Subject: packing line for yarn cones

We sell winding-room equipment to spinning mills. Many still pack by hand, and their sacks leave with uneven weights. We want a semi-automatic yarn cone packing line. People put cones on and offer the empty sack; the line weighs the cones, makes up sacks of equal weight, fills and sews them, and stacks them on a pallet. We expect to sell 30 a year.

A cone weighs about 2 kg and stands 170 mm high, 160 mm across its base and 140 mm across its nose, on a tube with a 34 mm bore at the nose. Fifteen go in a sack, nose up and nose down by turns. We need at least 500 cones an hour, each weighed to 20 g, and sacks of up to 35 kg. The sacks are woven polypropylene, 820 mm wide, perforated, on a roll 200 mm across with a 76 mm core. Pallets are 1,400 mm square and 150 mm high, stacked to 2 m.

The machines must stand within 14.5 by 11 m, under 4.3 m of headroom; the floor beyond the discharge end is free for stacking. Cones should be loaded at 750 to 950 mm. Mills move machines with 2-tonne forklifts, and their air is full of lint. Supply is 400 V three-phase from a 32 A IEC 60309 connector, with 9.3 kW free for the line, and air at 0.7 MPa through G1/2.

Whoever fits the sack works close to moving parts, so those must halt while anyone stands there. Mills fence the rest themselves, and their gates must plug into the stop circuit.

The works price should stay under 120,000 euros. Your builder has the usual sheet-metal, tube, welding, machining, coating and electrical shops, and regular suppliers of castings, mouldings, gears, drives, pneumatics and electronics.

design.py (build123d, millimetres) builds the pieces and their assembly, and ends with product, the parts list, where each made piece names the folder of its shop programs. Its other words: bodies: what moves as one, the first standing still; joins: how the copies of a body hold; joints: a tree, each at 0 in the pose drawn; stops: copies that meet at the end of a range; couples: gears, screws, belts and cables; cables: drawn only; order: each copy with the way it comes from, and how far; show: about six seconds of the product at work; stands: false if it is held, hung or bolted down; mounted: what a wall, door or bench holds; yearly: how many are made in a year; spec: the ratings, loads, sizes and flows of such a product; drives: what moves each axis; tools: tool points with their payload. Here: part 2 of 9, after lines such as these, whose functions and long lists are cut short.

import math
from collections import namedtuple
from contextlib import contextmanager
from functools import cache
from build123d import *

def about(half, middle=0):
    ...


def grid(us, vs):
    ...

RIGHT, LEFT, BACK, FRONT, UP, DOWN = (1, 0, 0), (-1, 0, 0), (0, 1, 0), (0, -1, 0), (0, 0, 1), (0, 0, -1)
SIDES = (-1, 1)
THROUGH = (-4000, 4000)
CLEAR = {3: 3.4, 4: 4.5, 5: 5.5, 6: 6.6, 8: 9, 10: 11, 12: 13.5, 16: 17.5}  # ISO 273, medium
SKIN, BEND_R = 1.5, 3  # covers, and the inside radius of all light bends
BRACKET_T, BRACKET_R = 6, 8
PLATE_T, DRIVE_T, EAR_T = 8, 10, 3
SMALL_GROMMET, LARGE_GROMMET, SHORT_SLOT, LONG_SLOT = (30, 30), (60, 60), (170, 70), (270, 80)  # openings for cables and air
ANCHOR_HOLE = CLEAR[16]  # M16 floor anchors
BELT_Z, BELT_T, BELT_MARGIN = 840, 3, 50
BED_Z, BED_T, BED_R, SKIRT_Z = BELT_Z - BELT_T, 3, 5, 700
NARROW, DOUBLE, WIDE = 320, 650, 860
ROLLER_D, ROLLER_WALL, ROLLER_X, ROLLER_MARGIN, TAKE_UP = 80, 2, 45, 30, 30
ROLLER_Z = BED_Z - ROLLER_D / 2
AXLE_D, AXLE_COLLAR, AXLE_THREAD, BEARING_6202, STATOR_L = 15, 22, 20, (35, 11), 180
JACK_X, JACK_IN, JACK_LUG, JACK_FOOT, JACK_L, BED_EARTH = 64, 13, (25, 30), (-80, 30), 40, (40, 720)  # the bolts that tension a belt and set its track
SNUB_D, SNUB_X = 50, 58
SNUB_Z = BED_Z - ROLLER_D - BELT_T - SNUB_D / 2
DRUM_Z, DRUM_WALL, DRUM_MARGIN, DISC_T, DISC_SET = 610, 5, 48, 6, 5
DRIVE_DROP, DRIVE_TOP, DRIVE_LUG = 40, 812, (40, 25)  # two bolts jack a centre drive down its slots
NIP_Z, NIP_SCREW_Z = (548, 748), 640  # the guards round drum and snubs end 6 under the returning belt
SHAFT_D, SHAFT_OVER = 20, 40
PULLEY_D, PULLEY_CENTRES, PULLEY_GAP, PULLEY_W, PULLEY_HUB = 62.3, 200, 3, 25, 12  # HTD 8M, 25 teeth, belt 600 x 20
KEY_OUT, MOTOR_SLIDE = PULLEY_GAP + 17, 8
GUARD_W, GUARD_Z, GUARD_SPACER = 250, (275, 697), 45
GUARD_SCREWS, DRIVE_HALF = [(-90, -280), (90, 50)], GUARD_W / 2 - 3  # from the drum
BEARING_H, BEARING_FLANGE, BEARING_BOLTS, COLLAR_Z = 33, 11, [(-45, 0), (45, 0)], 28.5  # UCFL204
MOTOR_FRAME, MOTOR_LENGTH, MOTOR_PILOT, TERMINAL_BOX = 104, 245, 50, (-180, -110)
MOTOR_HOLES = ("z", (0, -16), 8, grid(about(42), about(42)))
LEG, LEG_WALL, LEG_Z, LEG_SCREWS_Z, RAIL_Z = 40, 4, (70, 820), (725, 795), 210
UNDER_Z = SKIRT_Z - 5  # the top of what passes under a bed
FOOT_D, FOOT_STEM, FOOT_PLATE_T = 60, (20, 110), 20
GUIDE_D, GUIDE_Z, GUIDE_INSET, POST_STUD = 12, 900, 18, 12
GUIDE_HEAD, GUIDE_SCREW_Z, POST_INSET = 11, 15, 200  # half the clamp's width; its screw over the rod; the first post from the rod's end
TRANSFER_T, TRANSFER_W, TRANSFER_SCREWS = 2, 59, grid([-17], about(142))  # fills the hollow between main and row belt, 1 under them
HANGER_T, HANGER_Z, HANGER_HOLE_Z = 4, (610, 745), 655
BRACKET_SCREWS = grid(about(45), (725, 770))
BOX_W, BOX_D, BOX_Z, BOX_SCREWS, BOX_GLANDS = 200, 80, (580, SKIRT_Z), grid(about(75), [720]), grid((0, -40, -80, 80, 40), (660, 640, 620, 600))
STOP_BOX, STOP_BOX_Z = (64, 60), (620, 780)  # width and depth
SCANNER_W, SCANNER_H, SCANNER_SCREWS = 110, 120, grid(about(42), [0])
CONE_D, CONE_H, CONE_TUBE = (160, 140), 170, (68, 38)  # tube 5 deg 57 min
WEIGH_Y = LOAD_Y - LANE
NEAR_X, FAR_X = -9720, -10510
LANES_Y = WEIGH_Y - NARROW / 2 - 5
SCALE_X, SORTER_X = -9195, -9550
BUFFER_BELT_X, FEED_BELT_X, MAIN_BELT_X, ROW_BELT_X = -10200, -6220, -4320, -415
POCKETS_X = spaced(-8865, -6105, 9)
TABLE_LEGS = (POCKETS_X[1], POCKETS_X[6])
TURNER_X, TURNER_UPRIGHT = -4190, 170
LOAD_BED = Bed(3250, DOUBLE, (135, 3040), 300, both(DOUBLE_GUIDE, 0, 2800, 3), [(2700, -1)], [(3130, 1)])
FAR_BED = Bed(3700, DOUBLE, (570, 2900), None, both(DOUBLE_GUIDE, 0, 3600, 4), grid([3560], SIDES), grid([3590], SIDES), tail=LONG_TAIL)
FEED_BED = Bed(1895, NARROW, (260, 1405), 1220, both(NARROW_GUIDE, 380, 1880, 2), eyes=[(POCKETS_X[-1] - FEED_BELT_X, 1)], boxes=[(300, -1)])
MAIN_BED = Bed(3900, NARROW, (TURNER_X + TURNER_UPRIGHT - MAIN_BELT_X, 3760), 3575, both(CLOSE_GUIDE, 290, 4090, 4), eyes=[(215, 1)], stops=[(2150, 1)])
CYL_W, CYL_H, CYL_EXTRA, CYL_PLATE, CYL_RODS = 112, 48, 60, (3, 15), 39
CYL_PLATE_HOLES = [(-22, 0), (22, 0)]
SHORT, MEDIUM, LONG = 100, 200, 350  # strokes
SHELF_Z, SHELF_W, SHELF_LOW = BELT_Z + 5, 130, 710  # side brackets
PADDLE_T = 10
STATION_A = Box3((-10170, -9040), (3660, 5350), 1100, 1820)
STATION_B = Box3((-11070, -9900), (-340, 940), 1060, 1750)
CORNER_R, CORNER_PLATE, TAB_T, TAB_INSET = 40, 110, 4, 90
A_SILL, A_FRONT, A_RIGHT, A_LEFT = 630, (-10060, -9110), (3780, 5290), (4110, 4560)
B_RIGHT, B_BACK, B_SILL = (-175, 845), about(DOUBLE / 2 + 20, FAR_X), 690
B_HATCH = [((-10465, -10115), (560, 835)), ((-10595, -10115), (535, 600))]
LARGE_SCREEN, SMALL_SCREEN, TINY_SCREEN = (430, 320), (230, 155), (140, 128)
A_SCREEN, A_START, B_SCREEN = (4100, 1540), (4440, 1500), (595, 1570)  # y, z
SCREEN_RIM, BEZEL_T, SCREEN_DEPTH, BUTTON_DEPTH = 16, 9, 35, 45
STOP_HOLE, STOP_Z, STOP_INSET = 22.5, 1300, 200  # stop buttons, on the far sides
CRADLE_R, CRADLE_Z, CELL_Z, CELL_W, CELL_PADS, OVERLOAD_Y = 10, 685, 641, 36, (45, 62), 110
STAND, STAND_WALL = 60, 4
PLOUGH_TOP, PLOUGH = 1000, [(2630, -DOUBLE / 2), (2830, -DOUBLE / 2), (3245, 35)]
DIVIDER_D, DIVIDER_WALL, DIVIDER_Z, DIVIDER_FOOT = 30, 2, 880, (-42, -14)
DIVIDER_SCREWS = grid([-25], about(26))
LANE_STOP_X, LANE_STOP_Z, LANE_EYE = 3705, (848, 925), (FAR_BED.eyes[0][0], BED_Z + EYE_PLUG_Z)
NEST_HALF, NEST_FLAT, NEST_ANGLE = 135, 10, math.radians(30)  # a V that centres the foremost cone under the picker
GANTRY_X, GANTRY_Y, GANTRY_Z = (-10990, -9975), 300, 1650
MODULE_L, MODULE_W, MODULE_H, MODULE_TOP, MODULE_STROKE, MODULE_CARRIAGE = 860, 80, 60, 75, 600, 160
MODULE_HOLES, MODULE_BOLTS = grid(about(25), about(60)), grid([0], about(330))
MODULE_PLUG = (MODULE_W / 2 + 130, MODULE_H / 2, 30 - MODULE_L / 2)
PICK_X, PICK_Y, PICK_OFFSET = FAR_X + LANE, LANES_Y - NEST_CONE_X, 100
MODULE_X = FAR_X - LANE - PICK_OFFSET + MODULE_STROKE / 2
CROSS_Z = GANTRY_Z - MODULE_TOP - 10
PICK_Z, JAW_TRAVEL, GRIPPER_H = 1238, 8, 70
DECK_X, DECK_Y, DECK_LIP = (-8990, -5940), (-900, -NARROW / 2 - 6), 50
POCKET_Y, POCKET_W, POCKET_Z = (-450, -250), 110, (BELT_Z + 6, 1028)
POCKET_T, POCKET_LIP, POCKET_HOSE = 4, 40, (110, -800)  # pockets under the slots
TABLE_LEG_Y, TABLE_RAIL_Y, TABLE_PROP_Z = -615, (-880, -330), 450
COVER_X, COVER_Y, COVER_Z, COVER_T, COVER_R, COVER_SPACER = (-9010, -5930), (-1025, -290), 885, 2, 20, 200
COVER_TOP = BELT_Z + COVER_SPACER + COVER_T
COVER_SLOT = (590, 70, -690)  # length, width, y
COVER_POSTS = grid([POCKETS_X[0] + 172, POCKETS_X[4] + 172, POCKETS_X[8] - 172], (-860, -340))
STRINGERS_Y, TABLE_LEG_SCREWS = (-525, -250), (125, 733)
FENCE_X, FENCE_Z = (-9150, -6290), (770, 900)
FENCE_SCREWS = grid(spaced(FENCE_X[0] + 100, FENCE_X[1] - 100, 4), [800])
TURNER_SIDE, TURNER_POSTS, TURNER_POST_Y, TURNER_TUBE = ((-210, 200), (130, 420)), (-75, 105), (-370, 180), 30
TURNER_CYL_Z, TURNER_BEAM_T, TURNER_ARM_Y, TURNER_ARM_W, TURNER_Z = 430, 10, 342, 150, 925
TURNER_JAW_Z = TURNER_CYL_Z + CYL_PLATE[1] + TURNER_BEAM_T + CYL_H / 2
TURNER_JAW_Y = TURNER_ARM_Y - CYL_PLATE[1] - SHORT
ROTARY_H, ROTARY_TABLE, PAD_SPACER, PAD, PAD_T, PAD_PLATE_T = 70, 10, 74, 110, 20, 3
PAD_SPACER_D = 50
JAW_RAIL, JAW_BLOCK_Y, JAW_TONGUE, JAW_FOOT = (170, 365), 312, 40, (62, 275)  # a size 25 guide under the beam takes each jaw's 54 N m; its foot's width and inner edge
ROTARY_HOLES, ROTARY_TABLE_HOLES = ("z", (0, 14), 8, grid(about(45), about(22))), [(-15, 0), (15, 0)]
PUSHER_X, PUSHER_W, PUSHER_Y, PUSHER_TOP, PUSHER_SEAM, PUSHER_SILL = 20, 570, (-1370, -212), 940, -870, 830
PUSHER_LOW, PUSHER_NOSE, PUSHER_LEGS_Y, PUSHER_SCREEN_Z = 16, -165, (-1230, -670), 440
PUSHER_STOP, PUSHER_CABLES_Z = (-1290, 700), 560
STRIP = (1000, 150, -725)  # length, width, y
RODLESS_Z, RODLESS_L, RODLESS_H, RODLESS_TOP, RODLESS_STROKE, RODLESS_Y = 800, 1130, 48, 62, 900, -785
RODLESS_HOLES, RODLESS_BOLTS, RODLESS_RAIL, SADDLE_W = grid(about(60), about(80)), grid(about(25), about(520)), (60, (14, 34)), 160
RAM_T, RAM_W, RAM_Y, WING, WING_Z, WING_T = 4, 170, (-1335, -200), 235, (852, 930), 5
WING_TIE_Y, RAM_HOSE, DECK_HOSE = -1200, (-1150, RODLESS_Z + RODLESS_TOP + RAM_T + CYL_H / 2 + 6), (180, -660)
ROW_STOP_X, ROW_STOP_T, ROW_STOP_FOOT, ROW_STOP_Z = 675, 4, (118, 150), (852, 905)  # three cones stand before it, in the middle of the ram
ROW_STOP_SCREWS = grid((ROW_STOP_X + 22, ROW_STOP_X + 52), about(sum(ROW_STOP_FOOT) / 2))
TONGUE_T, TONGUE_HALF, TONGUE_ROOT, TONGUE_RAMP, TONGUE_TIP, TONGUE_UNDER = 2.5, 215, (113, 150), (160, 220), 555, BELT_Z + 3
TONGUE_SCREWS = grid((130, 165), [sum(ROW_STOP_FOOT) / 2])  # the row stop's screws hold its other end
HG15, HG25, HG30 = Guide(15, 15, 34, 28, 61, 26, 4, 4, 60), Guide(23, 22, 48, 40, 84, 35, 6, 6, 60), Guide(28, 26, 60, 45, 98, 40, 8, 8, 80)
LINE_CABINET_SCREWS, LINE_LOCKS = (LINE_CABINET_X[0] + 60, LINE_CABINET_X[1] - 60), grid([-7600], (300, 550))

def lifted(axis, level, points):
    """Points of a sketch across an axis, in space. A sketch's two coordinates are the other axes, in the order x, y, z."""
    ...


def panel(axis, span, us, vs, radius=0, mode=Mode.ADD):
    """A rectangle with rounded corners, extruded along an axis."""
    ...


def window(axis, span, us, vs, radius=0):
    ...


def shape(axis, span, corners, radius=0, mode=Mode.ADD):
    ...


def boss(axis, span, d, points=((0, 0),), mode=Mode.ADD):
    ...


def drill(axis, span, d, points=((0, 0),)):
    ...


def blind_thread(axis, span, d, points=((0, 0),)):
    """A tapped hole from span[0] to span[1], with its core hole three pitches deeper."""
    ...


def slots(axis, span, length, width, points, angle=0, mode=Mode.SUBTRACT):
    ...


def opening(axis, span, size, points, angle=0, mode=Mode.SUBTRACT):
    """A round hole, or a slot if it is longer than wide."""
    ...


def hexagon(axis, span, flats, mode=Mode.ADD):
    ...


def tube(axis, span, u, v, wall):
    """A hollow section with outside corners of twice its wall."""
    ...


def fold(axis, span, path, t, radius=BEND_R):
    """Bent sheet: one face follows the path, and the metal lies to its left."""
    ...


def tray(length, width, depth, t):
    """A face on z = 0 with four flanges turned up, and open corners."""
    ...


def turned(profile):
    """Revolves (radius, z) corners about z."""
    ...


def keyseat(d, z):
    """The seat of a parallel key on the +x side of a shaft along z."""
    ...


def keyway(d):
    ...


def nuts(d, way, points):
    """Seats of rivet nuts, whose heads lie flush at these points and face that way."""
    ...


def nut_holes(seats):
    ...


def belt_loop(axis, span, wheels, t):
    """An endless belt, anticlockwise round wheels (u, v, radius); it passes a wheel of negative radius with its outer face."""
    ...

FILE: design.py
@cache
def make_roller(width, d):
    """A tube with a bearing's cup in each end."""
    half, (outside, depth) = width / 2 - ROLLER_MARGIN, BEARING_6202
    with BuildPart() as p:
        boss("z", about(half), d)
        drill("z", about(half - depth - 2 * ROLLER_WALL), d - 2 * ROLLER_WALL)
        drill("z", THROUGH, outside - 8)
        for s in SIDES:
            drill("z", (s * (half - depth - 0.2), s * width), outside + 0.6)
    return p.part


def drum_features(width):
    boss("z", about(width / 2 - DRUM_MARGIN), ROLLER_D)
    drill("z", THROUGH, ROLLER_D - 2 * DRUM_WALL)


def drum_shaft_features(width):
    plate = width / 2 - BED_T
    turned([(0, -plate), (SHAFT_D / 2 - 1, -plate), (SHAFT_D / 2, 1 - plate), (SHAFT_D / 2, plate + SHAFT_OVER - 1), (SHAFT_D / 2 - 1, plate + SHAFT_OVER),
        (0, plate + SHAFT_OVER)])
    keyseat(SHAFT_D, plate + KEY_OUT)


@cache
def make_narrow_drum():
    with BuildPart() as p:
        drum_features(NARROW)
    return p.part


@cache
def make_narrow_drum_shaft():
    with BuildPart() as p:
        drum_shaft_features(NARROW)
    return p.part


@cache
def make_double_drum():
    with BuildPart() as p:
        drum_features(DOUBLE)
    return p.part


@cache
def make_double_drum_shaft():
    with BuildPart() as p:
        drum_shaft_features(DOUBLE)
    return p.part


@cache
def make_wide_drum():
    with BuildPart() as p:
        drum_features(WIDE)
    return p.part


@cache
def make_wide_drum_shaft():
    with BuildPart() as p:
        drum_shaft_features(WIDE)
    return p.part


@cache
def make_drum_disc():
    with BuildPart() as p:
        boss("z", about(DISC_T / 2), ROLLER_D - 2 * DRUM_WALL - 0.3)
        drill("z", THROUGH, SHAFT_D + 0.3)
    return p.part


def bearing_plate_holes():
    """About the drum's axis at the origin."""
    drill("z", THROUGH, SHAFT_D + 6)
    drill("z", THROUGH, 10, BEARING_BOLTS)
    slots("z", THROUGH, CLEAR[8] + DRIVE_DROP, CLEAR[8], grid(about(SNUB_X), [SNUB_Z - DRUM_Z + DRIVE_DROP / 2]), 90)
    for s in SIDES:
        blind_thread("x", (s * DRIVE_HALF, s * (DRIVE_HALF - 10)), 4, [(NIP_SCREW_Z - DRUM_Z, -DRIVE_T / 2)])


def motor_plate_features(top):
    """Its outer face is z = 0, and y points up. The motor slides down its slots to tension the timing belt."""
    panel("z", (-DRIVE_T, 0), about(DRIVE_HALF), (GUARD_Z[0] - DRUM_Z, top), 8)
    slots("z", THROUGH, MOTOR_PILOT + 0.5 + MOTOR_SLIDE, MOTOR_PILOT + 0.5, [(0, -PULLEY_CENTRES)], 90)
    slots("z", THROUGH, CLEAR[8] + MOTOR_SLIDE, CLEAR[8], [(u, v - PULLEY_CENTRES) for u, v in MOTOR_HOLES[3]], 90)
    drill("z", THROUGH, 6, GUARD_SCREWS)


@cache
def make_motor_plate():
    with BuildPart() as p:
        motor_plate_features(DRIVE_TOP - DRUM_Z)
        bearing_plate_holes()
    return p.part


@cache
def make_bearing_plate():
    with BuildPart() as p:
        panel("z", (-DRIVE_T, 0), about(DRIVE_HALF), (NIP_Z[0] - DRUM_Z, DRIVE_TOP - DRUM_Z), 8)
        bearing_plate_holes()
    return p.part


@cache
def make_drive_lug():
    """Stands out along y from a side plate of a centre drive. Its bolt bears on the underside of the bed."""
    with BuildPart() as p:
        width, depth = DRIVE_LUG
        shape("z", (0, PLATE_T), [(-width / 2, 0), (width / 2, 0), (width / 4, depth), (-width / 4, depth)])
        drill("z", THROUGH, 8, [(0, JACK_IN)])
    return p.part


def nip_screws(width):
    return grid([NIP_SCREW_Z - DRUM_Z], about(width / 2 - BED_T - DRIVE_T / 2))


def nip_guard_features(width):
    """One of two halves, about the drum's axis with y up. Its wall lies on the edges of the side plates."""
    plate, (low, high) = width / 2 - BED_T, (z - DRUM_Z for z in NIP_Z)
    fold("z", about(plate - 1), [(1, low), (DRIVE_HALF + SKIN, low), (DRIVE_HALF + SKIN, high)], SKIN)
    for s in SIDES:
        window("z", (s * (plate - DRIVE_T - 1), s * width), THROUGH, about(10, low))
    drill("x", THROUGH, CLEAR[4], nip_screws(width))


@cache
def make_narrow_nip_guard():
    with BuildPart() as p:
        nip_guard_features(NARROW)
    return p.part


@cache
def make_double_nip_guard():
    with BuildPart() as p:
        nip_guard_features(DOUBLE)
    return p.part


@cache
def make_wide_nip_guard():
    with BuildPart() as p:
        nip_guard_features(WIDE)
    return p.part


@cache
def make_drive_guard():
    """Its face is z = 0 and its flanges point to the motor plate."""
    with BuildPart() as p:
        tray(GUARD_W, GUARD_Z[1] - GUARD_Z[0], GUARD_SPACER + SKIN - 0.5, SKIN)
        drill("z", THROUGH, CLEAR[6], [(-u, v + DRUM_Z - sum(GUARD_Z) / 2) for u, v in GUARD_SCREWS])
    return p.part


@cache
def make_flange_bearing():
    with BuildPart() as p:
        shape("z", (0, BEARING_FLANGE), [(-57, -9), (0, -32), (57, -9), (57, 9), (0, 32), (-57, 9)], 6)
        boss("z", (0, 24), 58)
        drill("z", THROUGH, 29.1)
        drill("z", (9.9, 18.1), 36.2)
        drill("z", THROUGH, 12, BEARING_BOLTS)
    return p.part


@cache
def make_bearing_insert():
    with BuildPart() as p:
        boss("z", (2, BEARING_H), 29)
        boss("z", (10, 18), 36)
        drill("z", THROUGH, SHAFT_D)
        drill("y", (0, 20), 6, [(0, COLLAR_Z)])
    return p.part


@cache
def make_gearmotor():
    """Its flange is z = 0 and its shaft points to +z."""
    with BuildPart() as p:
        panel("z", (-85, 0), about(MOTOR_FRAME / 2), about(MOTOR_FRAME / 2), 8)
        boss("z", (-MOTOR_LENGTH, -85), MOTOR_FRAME - 4)
        boss("z", (0, 4), MOTOR_PILOT)
        panel("y", (45, 85), about(35), TERMINAL_BOX, 5)
        shaft_seat(SHAFT_D)
        drill(*MOTOR_HOLES)
    return p.part


def shaft_seat(d):
    """The room of a bought drive's output shaft, with the collar that locates it."""
    drill("z", (-40.2, 10), d + 0.5)
    drill("z", (-30.2, -19.8), d + 10.6)


def output_shaft(d, length, key):
    boss("z", (-40, length), d)
    boss("z", (-30, -20), d + 10)
    keyseat(d, key)


@cache
def make_gearmotor_shaft():
    with BuildPart() as p:
        output_shaft(SHAFT_D, DRIVE_T + SHAFT_OVER, DRIVE_T + KEY_OUT)
    return p.part


@cache
def make_pulley():
    with BuildPart() as p:
        boss("z", (0, PULLEY_W), PULLEY_D)  # without its teeth, as the belt
        for z in (0, PULLEY_W - 1.5):
            boss("z", (z, z + 1.5), PULLEY_D + 7)
        boss("z", (0, PULLEY_W + PULLEY_HUB), 40)
        drill("z", THROUGH, SHAFT_D)
        keyway(SHAFT_D)
        drill("y", (0, 30), 6, [(0, PULLEY_W + PULLEY_HUB / 2)])
    return p.part


@cache
def make_timing_belt():
    with BuildPart() as p:
        belt_loop("z", about(10, PULLEY_W / 2), [(0, 0, PULLEY_D / 2), (0, -PULLEY_CENTRES, PULLEY_D / 2)], 2)
    return p.part


def leg_nuts(screws_z=LEG_SCREWS_Z):
    return nuts(8, BACK, lifted("y", LEG / 2, grid([0], screws_z)))


def leg_features(low, high, screws_z=LEG_SCREWS_Z):
    tube("z", (low, high), LEG, LEG, LEG_WALL)
    nut_holes(leg_nuts(screws_z))
    drill("x", (0, LEG), 5.5, [(0, low + 60)])  # vent


@cache
def make_leg():
    """Its screws come from +y."""
    with BuildPart() as p:
        leg_features(*LEG_Z)
    return p.part


@cache
def make_short_leg():
    with BuildPart() as p:
        leg_features(LEG_Z[0], UNDER_Z - LEG, ())
    return p.part


@cache
def make_stub_leg():
    with BuildPart() as p:
        leg_features(UNDER_Z, LEG_Z[1])
    return p.part


def leg_y(width):
    return width / 2 - BED_T - LEG / 2


@cache
def make_narrow_rail():
    with BuildPart() as p:
        tube("y", about(leg_y(NARROW) - LEG / 2), LEG, LEG, LEG_WALL)
    return p.part


@cache
def make_double_rail():
    with BuildPart() as p:
        tube("y", about(leg_y(DOUBLE) - LEG / 2), LEG, LEG, LEG_WALL)
    return p.part


@cache
def make_wide_rail():
    with BuildPart() as p:
        tube("y", about(leg_y(WIDE) - LEG / 2), LEG, LEG, LEG_WALL)
    return p.part


@cache
def make_loading_cross_rail():
    with BuildPart() as p:
        tube("y", (-leg_y(DOUBLE) - LEG / 2, leg_y(DOUBLE) - LEG / 2), LEG, LEG, LEG_WALL)
    return p.part


@cache
def make_foot_plate():
    with BuildPart() as p:
        panel("z", (LEG_Z[0] - FOOT_PLATE_T, LEG_Z[0]), about(LEG / 2), about(LEG / 2), 2 * LEG_WALL)
        drill("z", THROUGH, 16)
    return p.part


@cache
def make_levelling_foot():
    with BuildPart() as p:
        turned([(0, 0), (FOOT_D / 2, 0), (FOOT_D / 2, 6), (12, FOOT_STEM[0]), (8, FOOT_STEM[0]), (8, FOOT_STEM[1]), (0, FOOT_STEM[1])])
        slots("z", (0, 5), 120, 36, [(42, 0)], 0, Mode.ADD)
        drill("z", THROUGH, ANCHOR_HOLE, [(82, 0)])
    return p.part


@cache
def make_lock_nut():
    with BuildPart() as p:
        hexagon("z", (0, 8), 24)
        drill("z", THROUGH, 16)
    return p.part


def guide_clamp_thread(out):
    return "y", (-out - 1, -out - GUIDE_HEAD), 5, [(0, GUIDE_Z - BED_Z + GUIDE_SCREW_Z)]


@cache
def make_guide_post(out=0):
    """Its clamp stands so far in along -y, on an arm. A screw from +y draws the slit shut."""
    height = GUIDE_Z - BED_Z
    with BuildPart() as p:
        boss("z", (0, height - 10), 14)
        if out:
            panel("z", (height - 12, height + 4), about(10), (-out, 12), 3)
        panel("z", (height - 12, height + 22), about(12), about(GUIDE_HEAD, -out), 3)
        boss("z", (-POST_STUD, 0), 6)
        drill("x", THROUGH, GUIDE_D, [(-out, height)])
        window("x", THROUGH, about(1, -out), (height, height + 30))
        drill("y", (-out, GUIDE_HEAD - out), CLEAR[5], guide_clamp_thread(out)[3])
        drill(*guide_clamp_thread(out))
    return p.part


@cache
def make_guide_rod_1100():
    with BuildPart() as p:
        boss("x", (0, 1100), GUIDE_D)
    return p.part


@cache
def make_guide_rod_1500():
    with BuildPart() as p:
        boss("x", (0, 1500), GUIDE_D)
    return p.part


@cache
def make_guide_rod_2800():
    with BuildPart() as p:
        boss("x", (0, 2800), GUIDE_D)
    return p.part


@cache
def make_guide_rod_3600():
    with BuildPart() as p:
        boss("x", (0, 3600), GUIDE_D)
    return p.part


@cache
def make_guide_rod_3800():
    with BuildPart() as p:
        boss("x", (0, 3800), GUIDE_D)
    return p.part


def transfer_x():
    return (MAIN_BELT_X + MAIN_BED.length + ROW_BELT_X) / 2


def transfer_nuts():
    return nuts(6, UP, [(transfer_x() - MAIN_BELT_X + x, y, BED_Z) for x, y in TRANSFER_SCREWS])


@cache
def make_transfer_plate():
    """A turned cone slides over it on its nose, pushed by the next one."""
    with BuildPart() as p:
        panel("z", (BED_Z, BED_Z + TRANSFER_T), about(TRANSFER_W / 2), about(NARROW / 2 - 7), 3)
        drill("z", THROUGH, CLEAR[6], TRANSFER_SCREWS)
    return p.part


@cache
def make_photo_eye():
    with BuildPart() as p:
        boss("z", (-POST_STUD, 0), 6)
        boss("z", (0, 14), 12)
        panel("z", (14, 46), about(6), about(10), 2)
    return p.part


@cache
def make_field_box():
    """Hangs on a skirt at y = 0, with its glands facing under the bed."""
    with BuildPart() as p:
        panel("y", (0, BOX_D), about(BOX_W / 2), BOX_Z, 8)
        slots("y", (0, EAR_T), 60, 24, [(x, z - 18) for x, z in BOX_SCREWS], 90, Mode.ADD)
        drill("y", THROUGH, CLEAR[6], BOX_SCREWS)
    return p.part


@cache
def make_stop_box():
    """Hangs on a skirt at y = 0, with its gland facing under the bed."""
    with BuildPart() as p:
        (width, depth), (low, high) = STOP_BOX, STOP_BOX_Z
        panel("y", (0, EAR_T), about(BRACKET_SCREWS[-1][0] + 10), (BRACKET_SCREWS[0][1] - 10, high), 5)
        panel("y", (0, depth), about(width / 2), STOP_BOX_Z, 6)
        boss("y", (depth, depth + 18), 20, [(0, high - 45)])
        boss("y", (depth + 18, depth + 30), 40, [(0, high - 45)])
        boss("y", (depth, depth + 14), 16, [(0, low + 35)])  # M12 socket for the gates and light curtain of the mill's fence
        drill("y", (depth + 2, depth + 14), 9, [(0, low + 35)])
        drill("y", THROUGH, CLEAR[6], BRACKET_SCREWS)
    return p.part


@cache
def make_scanner_plate():
    with BuildPart() as p:
        panel("z", (0, BRACKET_T), about(SCANNER_W / 2), about(SCANNER_W / 2), 8)
        drill("z", THROUGH, CLEAR[6], SCANNER_SCREWS)
    return p.part


def scanner_threads():
    return "z", (0, -12), 6, SCANNER_SCREWS


@cache
def make_scanner():
    """Hangs from z = 0, and watches the floor all round for feet."""
    with BuildPart() as p:
        panel("z", (-SCANNER_H / 2, 0), about(SCANNER_W / 2), about(SCANNER_W / 2), 10)
        boss("z", (-SCANNER_H, -SCANNER_H / 2), SCANNER_W - 15)
        drill(*scanner_threads())
    return p.part


@cache
def make_cable_hanger():
    """Ties the skirts of the long bed, and carries the cables under it."""
    with BuildPart() as p:
        panel("x", about(HANGER_T / 2), about(NARROW / 2 - BED_T), HANGER_Z, 3)
        slots("x", THROUGH, 220, 50, [(0, HANGER_HOLE_Z)])
    return p.part


@cache
def make_yarn_cone():
    (base, nose), (wide, slim) = CONE_D, CONE_TUBE
    with BuildPart() as p:
        turned([(wide / 2 - 2, 0), (base / 2 - 6, 0), (base / 2, 6), (nose / 2, CONE_H - 30), (nose / 2 - 12, CONE_H - 18), (slim / 2 + 2, CONE_H - 15), (slim / 2, CONE_H),
            (slim / 2 - 2, CONE_H)])
    return p.part


# ---------------------------------------------------------------- Air cylinders and their brackets


def cylinder_holes(stroke):
    """(across, behind the body's face)"""
    return grid(about(CYL_RODS), (25, stroke + CYL_EXTRA - 25))


def cylinder_mount(stroke):
    return "y", (-CYL_H / 2, 13 - CYL_H / 2), 8, [(u, -v) for u, v in cylinder_holes(stroke)]


@cache
def make_cylinder(stroke):
    with BuildPart() as p:
        panel("z", (-stroke - CYL_EXTRA, 0), about(CYL_W / 2), about(CYL_H / 2), 3)
        drill("z", THROUGH, 20.1, grid(about(CYL_RODS), [0]))
        drill("z", (-stroke - 45, -30), 32.1)
        drill("z", (-30, 0), 16.1)
        drill(*cylinder_mount(stroke))
    return p.part


@cache
def make_slide(stroke):
    with BuildPart() as p:
        panel("z", CYL_PLATE, about(CYL_W / 2 - 1), about(20), 3)
        boss("z", (-stroke - 55, CYL_PLATE[0]), 20, grid(about(CYL_RODS), [0]))
        boss("z", (-stroke - 45, CYL_PLATE[0]), 16)
        boss("z", (-stroke - 45, -stroke - 30), 32)
        drill("z", CYL_PLATE, 8, CYL_PLATE_HOLES)
    return p.part


def shelf_features(stroke):
    """A bracket on a skirt at y = 0, which carries a cylinder out along +y."""
    fold("x", about(SHELF_W / 2), [(stroke + CYL_EXTRA + 5, SHELF_Z), (0, SHELF_Z), (0, SHELF_LOW)], BRACKET_T, BRACKET_R)
    drill("y", (0, BRACKET_T), CLEAR[6], BRACKET_SCREWS)
    drill("z", (SHELF_Z - BRACKET_T, SHELF_Z), CLEAR[8], cylinder_holes(stroke))


@cache
def make_sorter_shelf():
    with BuildPart() as p:
        shelf_features(LONG)
    return p.part


@cache
def make_sorter_paddle():
    with BuildPart() as p:
        panel("z", (0, PADDLE_T), about(75), (-22, 95), 10)
        drill("z", THROUGH, CLEAR[8], CYL_PLATE_HOLES)
    return p.part


# ---------------------------------------------------------------- Enclosures


def half_shell(box, side):
    """The front (-1) or back (1) wall with half of each side wall."""
    (left, right), middle, far = box.x, sum(box.y) / 2, box.y[side > 0]
    path = [(left, middle), (left, far), (right, far), (right, middle)]
    fold("z", (0, box.seam), path if side < 0 else path[::-1], SKIN, CORNER_R)


def hood_shell(box, side):
    """The front and right walls (-1), or the back and left walls (1). The seams lie beside two corners."""
    (left, right), (front, back) = box.x, box.y
    seams = [(left, front + CORNER_PLATE), (right - CORNER_PLATE, back)]
    path = [seams[0], (left, front), (right, front), (right, back), seams[1]] if side < 0 else [seams[1], (left, back), seams[0]]
    fold("z", (box.seam, box.top - SKIN), path, SKIN, CORNER_R)


def tab_places(box, side):
    return [(box.x[0] + TAB_INSET - 15, box.y[side > 0]), (box.x[1] - TAB_INSET + 15, box.y[side > 0])]


def hood_screws(box):
    return [(x, box.seam + 25) for x, _ in tab_places(box, 1)]


def screen_screws(size):
    return grid(about(size[0] / 2 - 7), about(size[1] / 2 - 7))


def screen_opening(axis, span, size, middle):
    window(axis, span, about(size[0] / 2 - SCREEN_RIM + 0.5, middle[0]), about(size[1] / 2 - SCREEN_RIM + 0.5, middle[1]), 2)
    drill(axis, span, CLEAR[4], [(middle[0] + u, middle[1] + v) for u, v in screen_screws(size)])


def roof_features(box):
    panel("z", (box.top - SKIN, box.top), box.x, box.y, CORNER_R + SKIN)


def wall(level):
    return about(10, level)


@cache
def make_station_a_front():
    box = STATION_A
    with BuildPart() as p:
        half_shell(box, -1)
        window("y", wall(box.y[0]), A_FRONT, (A_SILL, box.top), 5)
        window("x", wall(box.x[1]), A_RIGHT, (A_SILL, box.top), 5)
        window("x", wall(box.x[0]), A_LEFT, (A_SILL, box.top), 5)
    return p.part


@cache
def make_station_a_back():
    box = STATION_A
    with BuildPart() as p:
        half_shell(box, 1)
        window("x", wall(box.x[1]), A_RIGHT, (A_SILL, box.top), 5)
        window("x", wall(box.x[0]), A_LEFT, (A_SILL, box.top), 5)
    return p.part


@cache
def make_station_a_hood_front():
    box = STATION_A
    with BuildPart() as p:
        hood_shell(box, -1)
        screen_opening("x", wall(box.x[1]), LARGE_SCREEN, A_SCREEN)
        drill("x", wall(box.x[1]), STOP_HOLE, [A_START])
        drill("y", (box.y[0] - SKIN, box.y[1] + SKIN), CLEAR[6], hood_screws(box))
    return p.part


@cache
def make_station_a_hood_back():
    box = STATION_A
    with BuildPart() as p:
        hood_shell(box, 1)
        drill("y", wall(box.y[1]), CLEAR[6], hood_screws(box))
        drill("y", wall(box.y[1]), STOP_HOLE, [(box.x[1] - STOP_INSET, STOP_Z)])
    return p.part


@cache
def make_station_a_roof():
    with BuildPart() as p:
        roof_features(STATION_A)
    return p.part


@cache
def make_station_b_front():
    box = STATION_B
    with BuildPart() as p:
        half_shell(box, -1)
        window("x", wall(box.x[1]), B_RIGHT, THROUGH)
        for xs, zs in B_HATCH:
            window("y", wall(box.y[0]), xs, zs, 5)
    return p.part


@cache
def make_station_b_back():
    box = STATION_B
    with BuildPart() as p:
        half_shell(box, 1)
        window("x", wall(box.x[1]), B_RIGHT, THROUGH)
        window("y", wall(box.y[1]), B_BACK, (B_SILL, box.top), 5)
    return p.part


@cache
def make_station_b_hood_front():
    box = STATION_B
    with BuildPart() as p:
        hood_shell(box, -1)
        screen_opening("x", wall(box.x[1]), SMALL_SCREEN, B_SCREEN)
        drill("y", (box.y[0] - SKIN, box.y[1] + SKIN), CLEAR[6], hood_screws(box))
    return p.part


@cache
def make_station_b_hood_back():
    box = STATION_B
    with BuildPart() as p:
        hood_shell(box, 1)
        drill("y", wall(box.y[1]), CLEAR[6], hood_screws(box))
        drill("y", wall(box.y[1]), STOP_HOLE, [(box.x[1] - STOP_INSET, STOP_Z)])
    return p.part


@cache
def make_station_b_roof():
    with BuildPart() as p:
        roof_features(STATION_B)
    return p.part


def tab_nuts():
    return nuts(6, FRONT, [(0, 0, 25)])


@cache
def make_hood_tab():
    """Laps the seam from inside; the seam is z = 0."""
    with BuildPart() as p:
        shape("y", (0, TAB_T), [(-20, -60), (20, -60), (20, 40), (12, 50), (-12, 50), (-20, 40)])
        nut_holes(tab_nuts())
    return p.part


@cache
def make_corner_plate():
    """Lies on the floor in a corner of an enclosure, and takes its anchor."""
    with BuildPart() as p:
        with BuildSketch() as outline:
            Polygon((0, 0), (CORNER_PLATE, 0), (CORNER_PLATE, 60), (60, CORNER_PLATE), (0, CORNER_PLATE), align=None)
            fillet(outline.vertices().sort_by_distance((0, 0, 0))[0], CORNER_R)
        extrude(amount=TAB_T)
        drill("z", THROUGH, ANCHOR_HOLE, [(55, 55)])
    return p.part


def screen_threads(size):
    return "z", (0, BEZEL_T - 1), 4, screen_screws(size)


@cache
def make_screen(size):
    u, v = size[0] / 2, size[1] / 2
    with BuildPart() as p:
        panel("z", (0, BEZEL_T), about(u), about(v), 4)
        window("z", (BEZEL_T - 1, BEZEL_T), about(u - SCREEN_RIM), about(v - SCREEN_RIM))
        panel("z", (-SCREEN_DEPTH, 0), about(u - SCREEN_RIM), about(v - SCREEN_RIM), 2)
        drill(*screen_threads(size))
    return p.part


@cache
def make_stop_button():
    with BuildPart() as p:
        turned([(0, -BUTTON_DEPTH), (9, -BUTTON_DEPTH), (9, -14), (11, -14), (11, 0), (15, 0), (15, 10), (10, 10), (10, 18), (20, 18), (20, 27), (12, 32), (0, 32)])
    return p.part


def make_start_button():
    with BuildPart() as p:
        turned([(0, -BUTTON_DEPTH), (9, -BUTTON_DEPTH), (9, -14), (11, -14), (11, 0), (15, 0), (14, 6), (11, 6), (11, 4), (0, 4)])
    return p.part


@cache
def make_button_nut():
    with BuildPart() as p:
        hexagon("z", (0, 7), 28)
        drill("z", THROUGH, 22)
    return p.part


# ---------------------------------------------------------------- Scale and lanes


@cache
def make_anchor_plate():
    with BuildPart() as p:
        panel("z", (0, PLATE_T), about(60), about(95), 10)
        drill("z", THROUGH, ANCHOR_HOLE, grid([0], about(65)))
        drill("z", THROUGH, 20.5)  # drain
    return p.part


@cache
def make_scale_post():
    with BuildPart() as p:
        tube("z", (PLATE_T, CELL_Z - PLATE_T), STAND, STAND, STAND_WALL)
    return p.part


@cache
def make_scale_seat():
    with BuildPart() as p:
        panel("z", (CELL_Z - PLATE_T, CELL_Z), about(42), about(OVERLOAD_Y + 20), 8)
        drill("z", THROUGH, CLEAR[6], [(0, -y) for y in CELL_PADS])
        drill("z", THROUGH, 8, grid([0], about(OVERLOAD_Y)))
    return p.part


def cell_threads():
    return [("z", (CELL_Z, CELL_Z + 16), 6, [(0, -y) for y in CELL_PADS]), ("z", (CRADLE_Z, CRADLE_Z - 16), 6, [(0, y) for y in CELL_PADS])]


def make_load_cell():
    with BuildPart() as p:
        panel("y", about(75), about(CELL_W / 2), (CELL_Z + 2, CRADLE_Z - 2))
        panel("y", (-75, -35), about(CELL_W / 2), (CELL_Z, CELL_Z + 2))
        panel("y", (35, 75), about(CELL_W / 2), (CRADLE_Z - 2, CRADLE_Z))
        slots("x", THROUGH, 62, 30, [(0, (CELL_Z + CRADLE_Z) / 2)])
        for holes in cell_threads():
            drill(*holes)
    return p.part


@cache
def make_scale_cradle():
    half = NARROW / 2 - BED_T
    with BuildPart() as p:
        fold("x", about(35), [(-half, 815), (-half, CRADLE_Z), (half, CRADLE_Z), (half, 815)], PLATE_T, CRADLE_R)
        drill("y", THROUGH, 8, grid([0], LEG_SCREWS_Z))
        drill("z", THROUGH, CLEAR[6], [(0, y) for y in CELL_PADS])
    return p.part


def bracket_screws(bed):
    return [(bed.brackets[0][0] + u, z) for u, z in BRACKET_SCREWS]


@cache
def make_merge_plough():
    """Steers the cones of the far lane across to the scale."""
    with BuildPart() as p:
        fold("z", (SHELF_LOW, PLOUGH_TOP), PLOUGH[::-1], BRACKET_T, BRACKET_R)
        window("y", (-DOUBLE, DOUBLE), (PLOUGH[1][0] - 30, LOAD_BED.length + 50), (SKIRT_Z, BELT_Z + 6))
        drill("y", (-DOUBLE, 0), CLEAR[6], bracket_screws(LOAD_BED))
    return p.part


@cache
def make_lane_stop():
    start, half = FAR_BED.brackets[0][0] - 65, DOUBLE / 2
    with BuildPart() as p:
        fold("z", (SHELF_LOW, LANE_STOP_Z[1]), [(start, half), (LANE_STOP_X, half), (LANE_STOP_X, -half), (start, -half)], BED_T)
        drill("y", THROUGH, CLEAR[6], bracket_screws(FAR_BED))
        opening("y", THROUGH, SMALL_GROMMET, [LANE_EYE])
        window("y", THROUGH, about(15, FAR_BED.length - ROLLER_X), (SKIRT_Z, ROLLER_Z + 15), 5)  # clears the roller's screw
    return p.part


@cache
def make_lane_nest():
    apex = LANE_STOP_X - BED_T
    tip = apex - (NEST_HALF - NEST_FLAT) * math.tan(NEST_ANGLE)
    with BuildPart() as p:
        fold("z", LANE_STOP_Z, [(tip, NEST_HALF), (apex, NEST_FLAT), (apex, -NEST_FLAT), (tip, -NEST_HALF)], BED_T)
    return p.part


@cache
def make_lane_divider():
    with BuildPart() as p:
        boss("x", (DIVIDER_FOOT[0] + BED_T, LANE_STOP_X), DIVIDER_D)
        drill("x", THROUGH, DIVIDER_D - 2 * DIVIDER_WALL)
    return p.part


@cache
def make_divider_foot():
    """Stands on the edge of the sorter's bed."""
    with BuildPart() as p:
        fold("y", about(DIVIDER_SCREWS[1][1] + 11), [(DIVIDER_FOOT[0], DIVIDER_Z + DIVIDER_D / 2 + 5), (DIVIDER_FOOT[0], BED_Z), (DIVIDER_FOOT[1], BED_Z)], BED_T)
        drill("z", THROUGH, CLEAR[6], DIVIDER_SCREWS)
    return p.part

def divider_nuts():
    return nuts(6, UP, [(SORTER_X - FAR_X - y, WEIGH_Y - LANES_Y + x, BED_Z) for x, y in DIVIDER_SCREWS])


# ---------------------------------------------------------------- Picker


@cache
def make_gantry_post():
    with BuildPart() as p:
        tube("z", (PLATE_T, GANTRY_Z), STAND, STAND, STAND_WALL)
    return p.part


@cache
def make_gantry_beam():
    """From the middle of the module that it carries."""
    with BuildPart() as p:
        tube("x", (GANTRY_X[0] - STAND / 2 - MODULE_X, GANTRY_X[1] + STAND / 2 - MODULE_X), STAND, STAND, STAND_WALL)
        drill("z", (-STAND, 0), CLEAR[8], [(v, u) for u, v in MODULE_BOLTS])
        drill("z", (0, STAND), 17, [(v, u) for u, v in MODULE_BOLTS])  # for the driver
    return p.part


@cache
def make_linear_module():
    """Its base is y = 0, and it runs along z."""
    travel = about((MODULE_STROKE + MODULE_CARRIAGE) / 2)
    with BuildPart() as p:
        panel("z", about(MODULE_L / 2), about(MODULE_W / 2), (0, MODULE_H), 3)
        panel("x", (MODULE_W / 2, MODULE_PLUG[0]), (0, MODULE_H), (-MODULE_L / 2, 60 - MODULE_L / 2), 6)  # motor
        window("z", travel, about(25.1), (24.9, 45.1))
        window("z", travel, about(10.1), (45, MODULE_H))
        drill("y", (0, 14), 6, MODULE_HOLES)
        drill("y", (0, 14), 8, MODULE_BOLTS)
    return p.part


@cache
def make_module_carriage():
    length = about(MODULE_CARRIAGE / 2)
    with BuildPart() as p:
        panel("z", length, about(25), (25, 45))
        panel("z", length, about(10), (45, MODULE_TOP))
        panel("z", length, about(MODULE_W / 2), (MODULE_H + 1, MODULE_TOP))
        drill("y", (MODULE_TOP - 12, MODULE_TOP), 6, MODULE_HOLES)
    return p.part


@cache
def make_cross_plate():
    with BuildPart() as p:
        panel("z", (0, 10), about(75), about(75), 20)
        drill("z", THROUGH, CLEAR[6], MODULE_HOLES + [(v, u) for u, v in MODULE_HOLES])
    return p.part


@cache
def make_picker_bracket():
    """Under the cross carriage, whose middle is x = 0."""
    top, face = CROSS_Z - MODULE_TOP, PICK_OFFSET - CYL_H / 2
    with BuildPart() as p:
        fold("y", about(75), [(face, PICK_Z), (face, top), (-MODULE_W / 2, top)], BRACKET_T, BRACKET_R)
        drill("z", (top - BRACKET_T, top), CLEAR[6], MODULE_HOLES)
        drill("x", THROUGH, CLEAR[8], [(u, PICK_Z + v) for u, v in cylinder_holes(SHORT)])
    return p.part


def make_cone_gripper():
    with BuildPart() as p:
        panel("z", (0, PLATE_T), about(34), about(20), 4)
        panel("z", (0, GRIPPER_H), about(13), about(34), 2)
        for s in SIDES:
            window("x", about(9.1), (s * 1, s * (17 + JAW_TRAVEL)), (GRIPPER_H - 20.1, GRIPPER_H - 9.9))
            window("x", about(5.1), (s * 1, s * (17 + JAW_TRAVEL)), (GRIPPER_H - 10, GRIPPER_H))
        drill("z", THROUGH, CLEAR[8], CYL_PLATE_HOLES)
    return p.part


@cache
def make_gripper_finger():
    with BuildPart() as p:
        panel("x", about(9), (1, 17), (GRIPPER_H - 20, GRIPPER_H - 10))
        shape("x", about(5), [(1, GRIPPER_H - 10), (11, GRIPPER_H - 10), (11, GRIPPER_H + 68), (6, GRIPPER_H + 78), (1, GRIPPER_H + 78)])
    return p.part


# ---------------------------------------------------------------- Buffer table


def pocket_cylinder_y():
    return POCKET_Y[0] - POCKET_T - CYL_PLATE[1]


def deck_nuts():
    return nuts(6, UP, lifted("z", BELT_Z, COVER_POSTS))


def pocket_hoses():
    return [(x + POCKET_HOSE[0], POCKET_HOSE[1]) for x in POCKETS_X]


@cache
def make_table_deck():
    low = BELT_Z - DECK_LIP
    with BuildPart() as p:
        fold("x", DECK_X, [(DECK_Y[1], low), (DECK_Y[1], BELT_Z), (DECK_Y[0], BELT_Z), (DECK_Y[0], low)], BED_T, BED_R)
        drill("z", THROUGH, CLEAR[8], [(x + u, pocket_cylinder_y() - v) for x in POCKETS_X for u, v in cylinder_holes(LONG)])
        nut_holes(deck_nuts())
        for x in (*TABLE_LEGS, FEED_BELT_X + FEED_BED.legs[0]):
            window("y", wall(DECK_Y[1]), about(25, x), (low - 20, LEG_SCREWS_Z[1] + 12), 5)  # clears a screw of the bed
        opening("z", THROUGH, SMALL_GROMMET, pocket_hoses())
    return p.part


@cache
def make_table_leg():
    with BuildPart() as p:
        leg_features(LEG_Z[0], BED_Z - LEG, TABLE_LEG_SCREWS)
    return p.part


@cache
def make_table_rail():
    with BuildPart() as p:
        tube("y", (TABLE_LEG_Y + LEG / 2, leg_y(NARROW) - LEG / 2), LEG, LEG, LEG_WALL)
    return p.part


@cache
def make_deck_rail():
    with BuildPart() as p:
        tube("y", TABLE_RAIL_Y, LEG, LEG, LEG_WALL)
    return p.part


def stringer_nuts():
    return nuts(8, UP, [(x, 0, LEG / 2) for x in LINE_CABINET_SCREWS])


@cache
def make_table_stringer():
    with BuildPart() as p:
        tube("x", (TABLE_LEGS[0] + LEG / 2, TABLE_LEGS[1] - LEG / 2), LEG, LEG, LEG_WALL)
        nut_holes(stringer_nuts())
    return p.part


@cache
def make_prop_rail():
    with BuildPart() as p:
        tube("y", (TABLE_LEG_Y + LEG / 2, -leg_y(NARROW) - LEG / 2), LEG, LEG, LEG_WALL)
    return p.part


@cache
def make_prop_post():
    with BuildPart() as p:
        tube("z", (TABLE_PROP_Z - LEG, BED_Z), LEG, LEG, LEG_WALL)
    return p.part


@cache
def make_pocket():
    """Stands over one cone, and carries it off the belt or back. On the cylinder's plate at z = 0."""
    low, high = (z - BELT_Z - CYL_H / 2 for z in POCKET_Z)
    far = POCKET_Y[1] - POCKET_Y[0] + 2 * POCKET_T
    with BuildPart() as p:
        fold("x", about(POCKET_W / 2), [(low, 0), (high, 0), (high, far), (low + POCKET_LIP, far)], POCKET_T, 5)
        drill("z", (0, POCKET_T), CLEAR[8], CYL_PLATE_HOLES)
    return p.part


@cache
def make_table_cover():
    length, width, y = COVER_SLOT
    with BuildPart() as p:
        fold("x", (COVER_X[0] + COVER_T, COVER_X[1] - COVER_T), [(COVER_Y[1], COVER_TOP), (COVER_Y[0], COVER_TOP), (COVER_Y[0], COVER_Z)], COVER_T, COVER_R)
        slots("z", THROUGH, length, width, grid(POCKETS_X, [y]), 90)
        drill("z", THROUGH, CLEAR[6], COVER_POSTS)
    return p.part


@cache
def make_table_cover_end():
    with BuildPart() as p:
        with BuildSketch(Plane.YZ) as outline:
            Polygon((COVER_Y[0], COVER_Z), (COVER_Y[1], COVER_Z), (COVER_Y[1], COVER_TOP), (COVER_Y[0], COVER_TOP), align=None)
            fillet(outline.vertices().sort_by_distance((COVER_Y[0], COVER_TOP, 0))[0], COVER_R + COVER_T)
        extrude(amount=COVER_T)
    return p.part


def fence_nuts():
    return nuts(6, BACK, [(x - BUFFER_BELT_X, NARROW / 2, z) for x, z in FENCE_SCREWS])


@cache
def make_buffer_fence():
    y = NARROW / 2
    with BuildPart() as p:
        fold("x", FENCE_X, [(y + 25, FENCE_Z[1] - COVER_T), (y, FENCE_Z[1] - COVER_T), (y, FENCE_Z[0])], COVER_T, 4)
        drill("y", THROUGH, CLEAR[6], FENCE_SCREWS)
        slots("y", THROUGH, 30, 22, [*grid(TABLE_LEGS, LEG_SCREWS_Z[1:])])
    return p.part


# ---------------------------------------------------------------- Turner


@cache
def make_turner_side():
    """Its upright carries the tail of the main bed."""
    (left, right), (low, high) = TURNER_SIDE
    with BuildPart() as p:
        shape("y", about(PLATE_T / 2), [(left, low), (right, low), (right, LEG_Z[1]), (2 * TURNER_UPRIGHT - right, LEG_Z[1]), (2 * TURNER_UPRIGHT - right, high), (left, high)], 6)
        drill("y", THROUGH, 8, grid([TURNER_UPRIGHT], LEG_SCREWS_Z))
        drill("y", THROUGH, 30, [(right - 45, low + 60)])  # air lines
    return p.part


@cache
def make_turner_web():
    with BuildPart() as p:
        panel("x", (-CYL_H / 2 - PLATE_T, -CYL_H / 2), about(NARROW / 2 - BED_T - PLATE_T), (TURNER_SIDE[1][0] + 20, TURNER_CYL_Z - 10))
        drill("x", THROUGH, CLEAR[8], [(u, TURNER_CYL_Z - v) for u, v in cylinder_holes(SHORT)])
    return p.part


@cache
def make_turner_tie():
    with BuildPart() as p:
        tube("y", about(NARROW / 2 - BED_T - PLATE_T), TURNER_TUBE, TURNER_TUBE, 3)
    return p.part


@cache
def make_turner_bearer():
    with BuildPart() as p:
        tube("y", (TURNER_POST_Y[0] - TURNER_TUBE / 2, TURNER_POST_Y[1] + TURNER_TUBE / 2), TURNER_TUBE, TURNER_TUBE, 3)
    return p.part


@cache
def make_turner_post():
    with BuildPart() as p:
        tube("z", (PLATE_T, TURNER_SIDE[1][1]), TURNER_TUBE, TURNER_TUBE, 3)
    return p.part


@cache
def make_turner_foot():
    with BuildPart() as p:
        panel("z", (0, PLATE_T), about(28), (-35, 105), 6)
        drill("z", THROUGH, ANCHOR_HOLE, [(0, 70)])
        drill("z", THROUGH, 11)  # drain
    return p.part


@cache
def make_turner_beam():
    with BuildPart() as p:
        panel("z", (0, TURNER_BEAM_T), about(54), about(TURNER_JAW_Y), 6)
        panel("z", (0, TURNER_BEAM_T), about(JAW_TONGUE / 2), about(JAW_RAIL[1] + 5), 6)
        drill("z", THROUGH, HG25.screw, [(0, s * y) for s in SIDES for y in rail_holes(HG25, JAW_RAIL)])
        drill("z", THROUGH, CLEAR[8], [(v, u) for u, v in CYL_PLATE_HOLES] + [(u, s * (TURNER_JAW_Y - v)) for s in SIDES for u, v in cylinder_holes(SHORT)])
    return p.part


def jaw_foot_level():
    """The face of the guide's block, from the cylinder's axis."""
    return -CYL_H / 2 - TURNER_BEAM_T - HG25.height


@cache
def make_turner_arm():
    """On the cylinder's plate at z = 0, with y up. The beam's tongue and its guide pass through the window."""
    top, foot = TURNER_Z - TURNER_JAW_Z, jaw_foot_level()
    with BuildPart() as p:
        panel("z", (0, PLATE_T), about(TURNER_ARM_W / 2), (-22, top + 55), 8)
        panel("z", (0, PLATE_T), about(54), (foot - 22, 0), 8)
        window("z", THROUGH, about(HG25.width / 2 + 4), (foot - 1, 3 - CYL_H / 2), 3)
        drill("z", THROUGH, CLEAR[8], CYL_PLATE_HOLES + [(u, top + v) for u, v in ROTARY_HOLES[3]])
    return p.part


@cache
def make_jaw_foot():
    """From the middle of its block."""
    width, inner = JAW_FOOT
    with BuildPart() as p:
        panel("z", (-TURNER_BEAM_T, 0), about(width / 2), (inner - JAW_BLOCK_Y, TURNER_ARM_Y - JAW_BLOCK_Y))
        drill("z", THROUGH, CLEAR[HG25.thread], block_holes(HG25)[3])
    return p.part


@cache
def make_rotary_actuator():
    with BuildPart() as p:
        panel("z", (0, ROTARY_H), about(62), about(40), 4)
        boss("x", (62, 80), 14, grid(about(20), [ROTARY_H / 2]))  # shock absorbers
        drill("z", (ROTARY_H - 40.1, ROTARY_H), 30.1)
        drill("z", (ROTARY_H - 30.1, ROTARY_H - 19.9), 44.2)
        drill(*ROTARY_HOLES)
    return p.part


@cache
def make_rotary_table():
    with BuildPart() as p:
        boss("z", (ROTARY_H - 40, ROTARY_H + 1), 30)
        boss("z", (ROTARY_H - 30, ROTARY_H - 20), 44)
        boss("z", (ROTARY_H + 1, ROTARY_H + ROTARY_TABLE), 56)
        drill("z", (ROTARY_H + 1, ROTARY_H + ROTARY_TABLE), 6, ROTARY_TABLE_HOLES)
    return p.part


@cache
def make_pad_spacer():
    with BuildPart() as p:
        boss("z", (0, PAD_SPACER), PAD_SPACER_D)
        chamfer(p.edges().filter_by(GeomType.CIRCLE), 1)
        drill("z", THROUGH, CLEAR[6], ROTARY_TABLE_HOLES)
    return p.part


@cache
def make_pad_plate():
    with BuildPart() as p:
        panel("z", (0, PAD_PLATE_T), about(PAD / 2), about(PAD / 2), 15)
        drill("z", THROUGH, CLEAR[6], ROTARY_TABLE_HOLES)
    return p.part


@cache
def make_pad():
    with BuildPart() as p:
        panel("z", (0, PAD_T), about(PAD / 2), about(PAD / 2), 15)
        slots("z", THROUGH, 52, 22, [(0, 0)])
    return p.part


# ---------------------------------------------------------------- Pusher


def pusher_leg_x():
    return PUSHER_W / 2 - SKIN - LEG / 2


@cache
def make_pusher_rail():
    with BuildPart() as p:
        tube("x", about(pusher_leg_x() - LEG / 2), LEG, LEG, LEG_WALL)
    return p.part


@cache
def make_pusher_deck():
    half, low = pusher_leg_x() - LEG / 2 - 8, RODLESS_Z - 70
    with BuildPart() as p:
        fold("y", (RODLESS_Y - RODLESS_L / 2, PUSHER_Y[1] - SKIN), [(half, low), (half, RODLESS_Z), (-half, RODLESS_Z), (-half, low)], BED_T)
        drill("z", THROUGH, CLEAR[8], [(u, RODLESS_Y + v) for u, v in RODLESS_BOLTS])
        opening("z", THROUGH, SHORT_SLOT, [DECK_HOSE], 90)
    return p.part


def make_rodless_cylinder():
    travel = about(RODLESS_STROKE / 2 + 100)
    with BuildPart() as p:
        panel("z", about(RODLESS_L / 2), about(45), (0, RODLESS_H), 3)
        panel("z", travel, about(RODLESS_RAIL[0]), RODLESS_RAIL[1], 1)
        drill("z", travel, 40.1, [(0, 23)])
        window("z", travel, about(5.1), (40, RODLESS_H))
        drill("y", (0, 13), 8, RODLESS_BOLTS)
    return p.part


@cache
def make_rodless_carriage():
    """A saddle on the barrel's two rails, with the piston inside."""
    with BuildPart() as p:
        rail, (low, high) = RODLESS_RAIL
        panel("z", about(100), about(SADDLE_W / 2), (6, RODLESS_TOP), 2)
        window("z", THROUGH, about(45.5), (0, RODLESS_H + 0.5))
        window("z", THROUGH, about(rail + 0.04), (low - 0.04, high + 0.04))
        boss("z", about(100), 40, [(0, 23)])
        panel("z", about(100), about(5), (40, RODLESS_TOP))
        drill("y", (RODLESS_TOP - 12, RODLESS_TOP), 8, RODLESS_HOLES)
    return p.part


def ram_cylinder_y():
    return RAM_Y[1] - CYL_PLATE[1]


@cache
def make_ram():
    z, half = RODLESS_Z + RODLESS_TOP, RAM_W / 2
    with BuildPart() as p:
        fold("y", RAM_Y, [(-half, z + 68), (-half, z), (half, z), (half, z + 68)], RAM_T, 5)
        drill("z", THROUGH, CLEAR[8], [(u, RODLESS_Y - RODLESS_STROKE / 2 + v) for u, v in RODLESS_HOLES] + [(u, ram_cylinder_y() - v) for u, v in cylinder_holes(LONG)])
        opening("x", (0, RAM_W), SMALL_GROMMET, [RAM_HOSE])
    return p.part


@cache
def make_left_wing():
    """Its long leg holds back the queue through the whole stroke."""
    face = RAM_Y[1] + WING_T
    with BuildPart() as p:
        fold("z", WING_Z, [(12 - RAM_W / 2, face), (-WING, face), (-WING, WING_TIE_Y), (-RAM_W / 2, WING_TIE_Y)], WING_T, 6)
    return p.part


@cache
def make_right_wing():
    face = RAM_Y[1] + WING_T
    with BuildPart() as p:
        fold("z", WING_Z, [(WING, face - 40), (WING, face), (RAM_W / 2 - 12, face)], WING_T, 6)
    return p.part


@cache
def make_centre_plate():
    axis = RODLESS_Z + RODLESS_TOP + RAM_T + CYL_H / 2
    with BuildPart() as p:
        panel("z", (0, WING_T), about(RAM_W / 2 - 15), (-20, WING_Z[1] - axis), 5)
        drill("z", THROUGH, CLEAR[8], CYL_PLATE_HOLES)
    return p.part


@cache
def make_pusher_front():
    half = PUSHER_W / 2
    with BuildPart() as p:
        fold("z", (PUSHER_LOW, PUSHER_TOP - SKIN), [(-half, PUSHER_SEAM), (-half, PUSHER_Y[0]), (half, PUSHER_Y[0]), (half, PUSHER_SEAM)], SKIN, CORNER_R)
        screen_opening("y", wall(PUSHER_Y[0]), TINY_SCREEN, (0, PUSHER_SCREEN_Z))
        drill("x", wall(-half), STOP_HOLE, [PUSHER_STOP])
    return p.part


@cache
def make_pusher_side():
    top = PUSHER_TOP - SKIN
    with BuildPart() as p:
        shape("x", about(SKIN / 2), [(PUSHER_SEAM, PUSHER_LOW), (PUSHER_Y[1], PUSHER_LOW), (PUSHER_Y[1], SHELF_Z), (PUSHER_NOSE, SHELF_Z), (PUSHER_NOSE, top), (PUSHER_SEAM, top)])
        drill("x", THROUGH, CLEAR[8], grid(PUSHER_LEGS_Y[1:], TABLE_LEG_SCREWS))
    return p.part


@cache
def make_pusher_back():
    half, y = PUSHER_W / 2 - SKIN - 1, PUSHER_Y[1]
    with BuildPart() as p:
        fold("z", (PUSHER_LOW, PUSHER_SILL), [(half, y - 30), (half, y), (-half, y), (-half, y - 30)], SKIN)
        opening("y", THROUGH, SHORT_SLOT, [(0, PUSHER_CABLES_Z)])
    return p.part


@cache
def make_pusher_roof():
    length, width, y = STRIP
    with BuildPart() as p:
        with BuildSketch(Plane.XY.offset(PUSHER_TOP - SKIN)) as outline:
            with Locations((0, (PUSHER_Y[0] + PUSHER_NOSE) / 2)):
                Rectangle(PUSHER_W, PUSHER_NOSE - PUSHER_Y[0])
            fillet(outline.vertices().group_by(Axis.Y)[0], CORNER_R + SKIN)
        extrude(amount=SKIN)
        slots("z", THROUGH, length, width, [(0, y)], 90)
    return p.part


@cache
def make_pusher_window():
    length, width, y = STRIP
    with BuildPart() as p:
        slots("z", (PUSHER_TOP - SKIN - 2, PUSHER_TOP - SKIN), length + 40, width + 40, [(0, y)], 90, Mode.ADD)
    return p.part


@cache
def make_row_stop():
    inner, outer = ROW_STOP_FOOT
    with BuildPart() as p:
        for s in SIDES:
            fold("y", (s * inner, s * outer), [(ROW_STOP_X, ROW_STOP_Z[1]), (ROW_STOP_X, row_stop_seat(s)), (ROW_STOP_SCREWS[-1][0] + 14, row_stop_seat(s))], ROW_STOP_T, 5)
        panel("x", (ROW_STOP_X, ROW_STOP_X + ROW_STOP_T), about(outer), ROW_STOP_Z)
        drill("z", THROUGH, CLEAR[6], ROW_STOP_SCREWS)
    return p.part


def row_stop_seat(side):
    """The far foot stands on the tongue's root."""
    return BED_Z + TONGUE_T * (side > 0)


def row_stop_nuts():
    return nuts(6, UP, lifted("z", BED_Z, ROW_STOP_SCREWS + TONGUE_SCREWS))
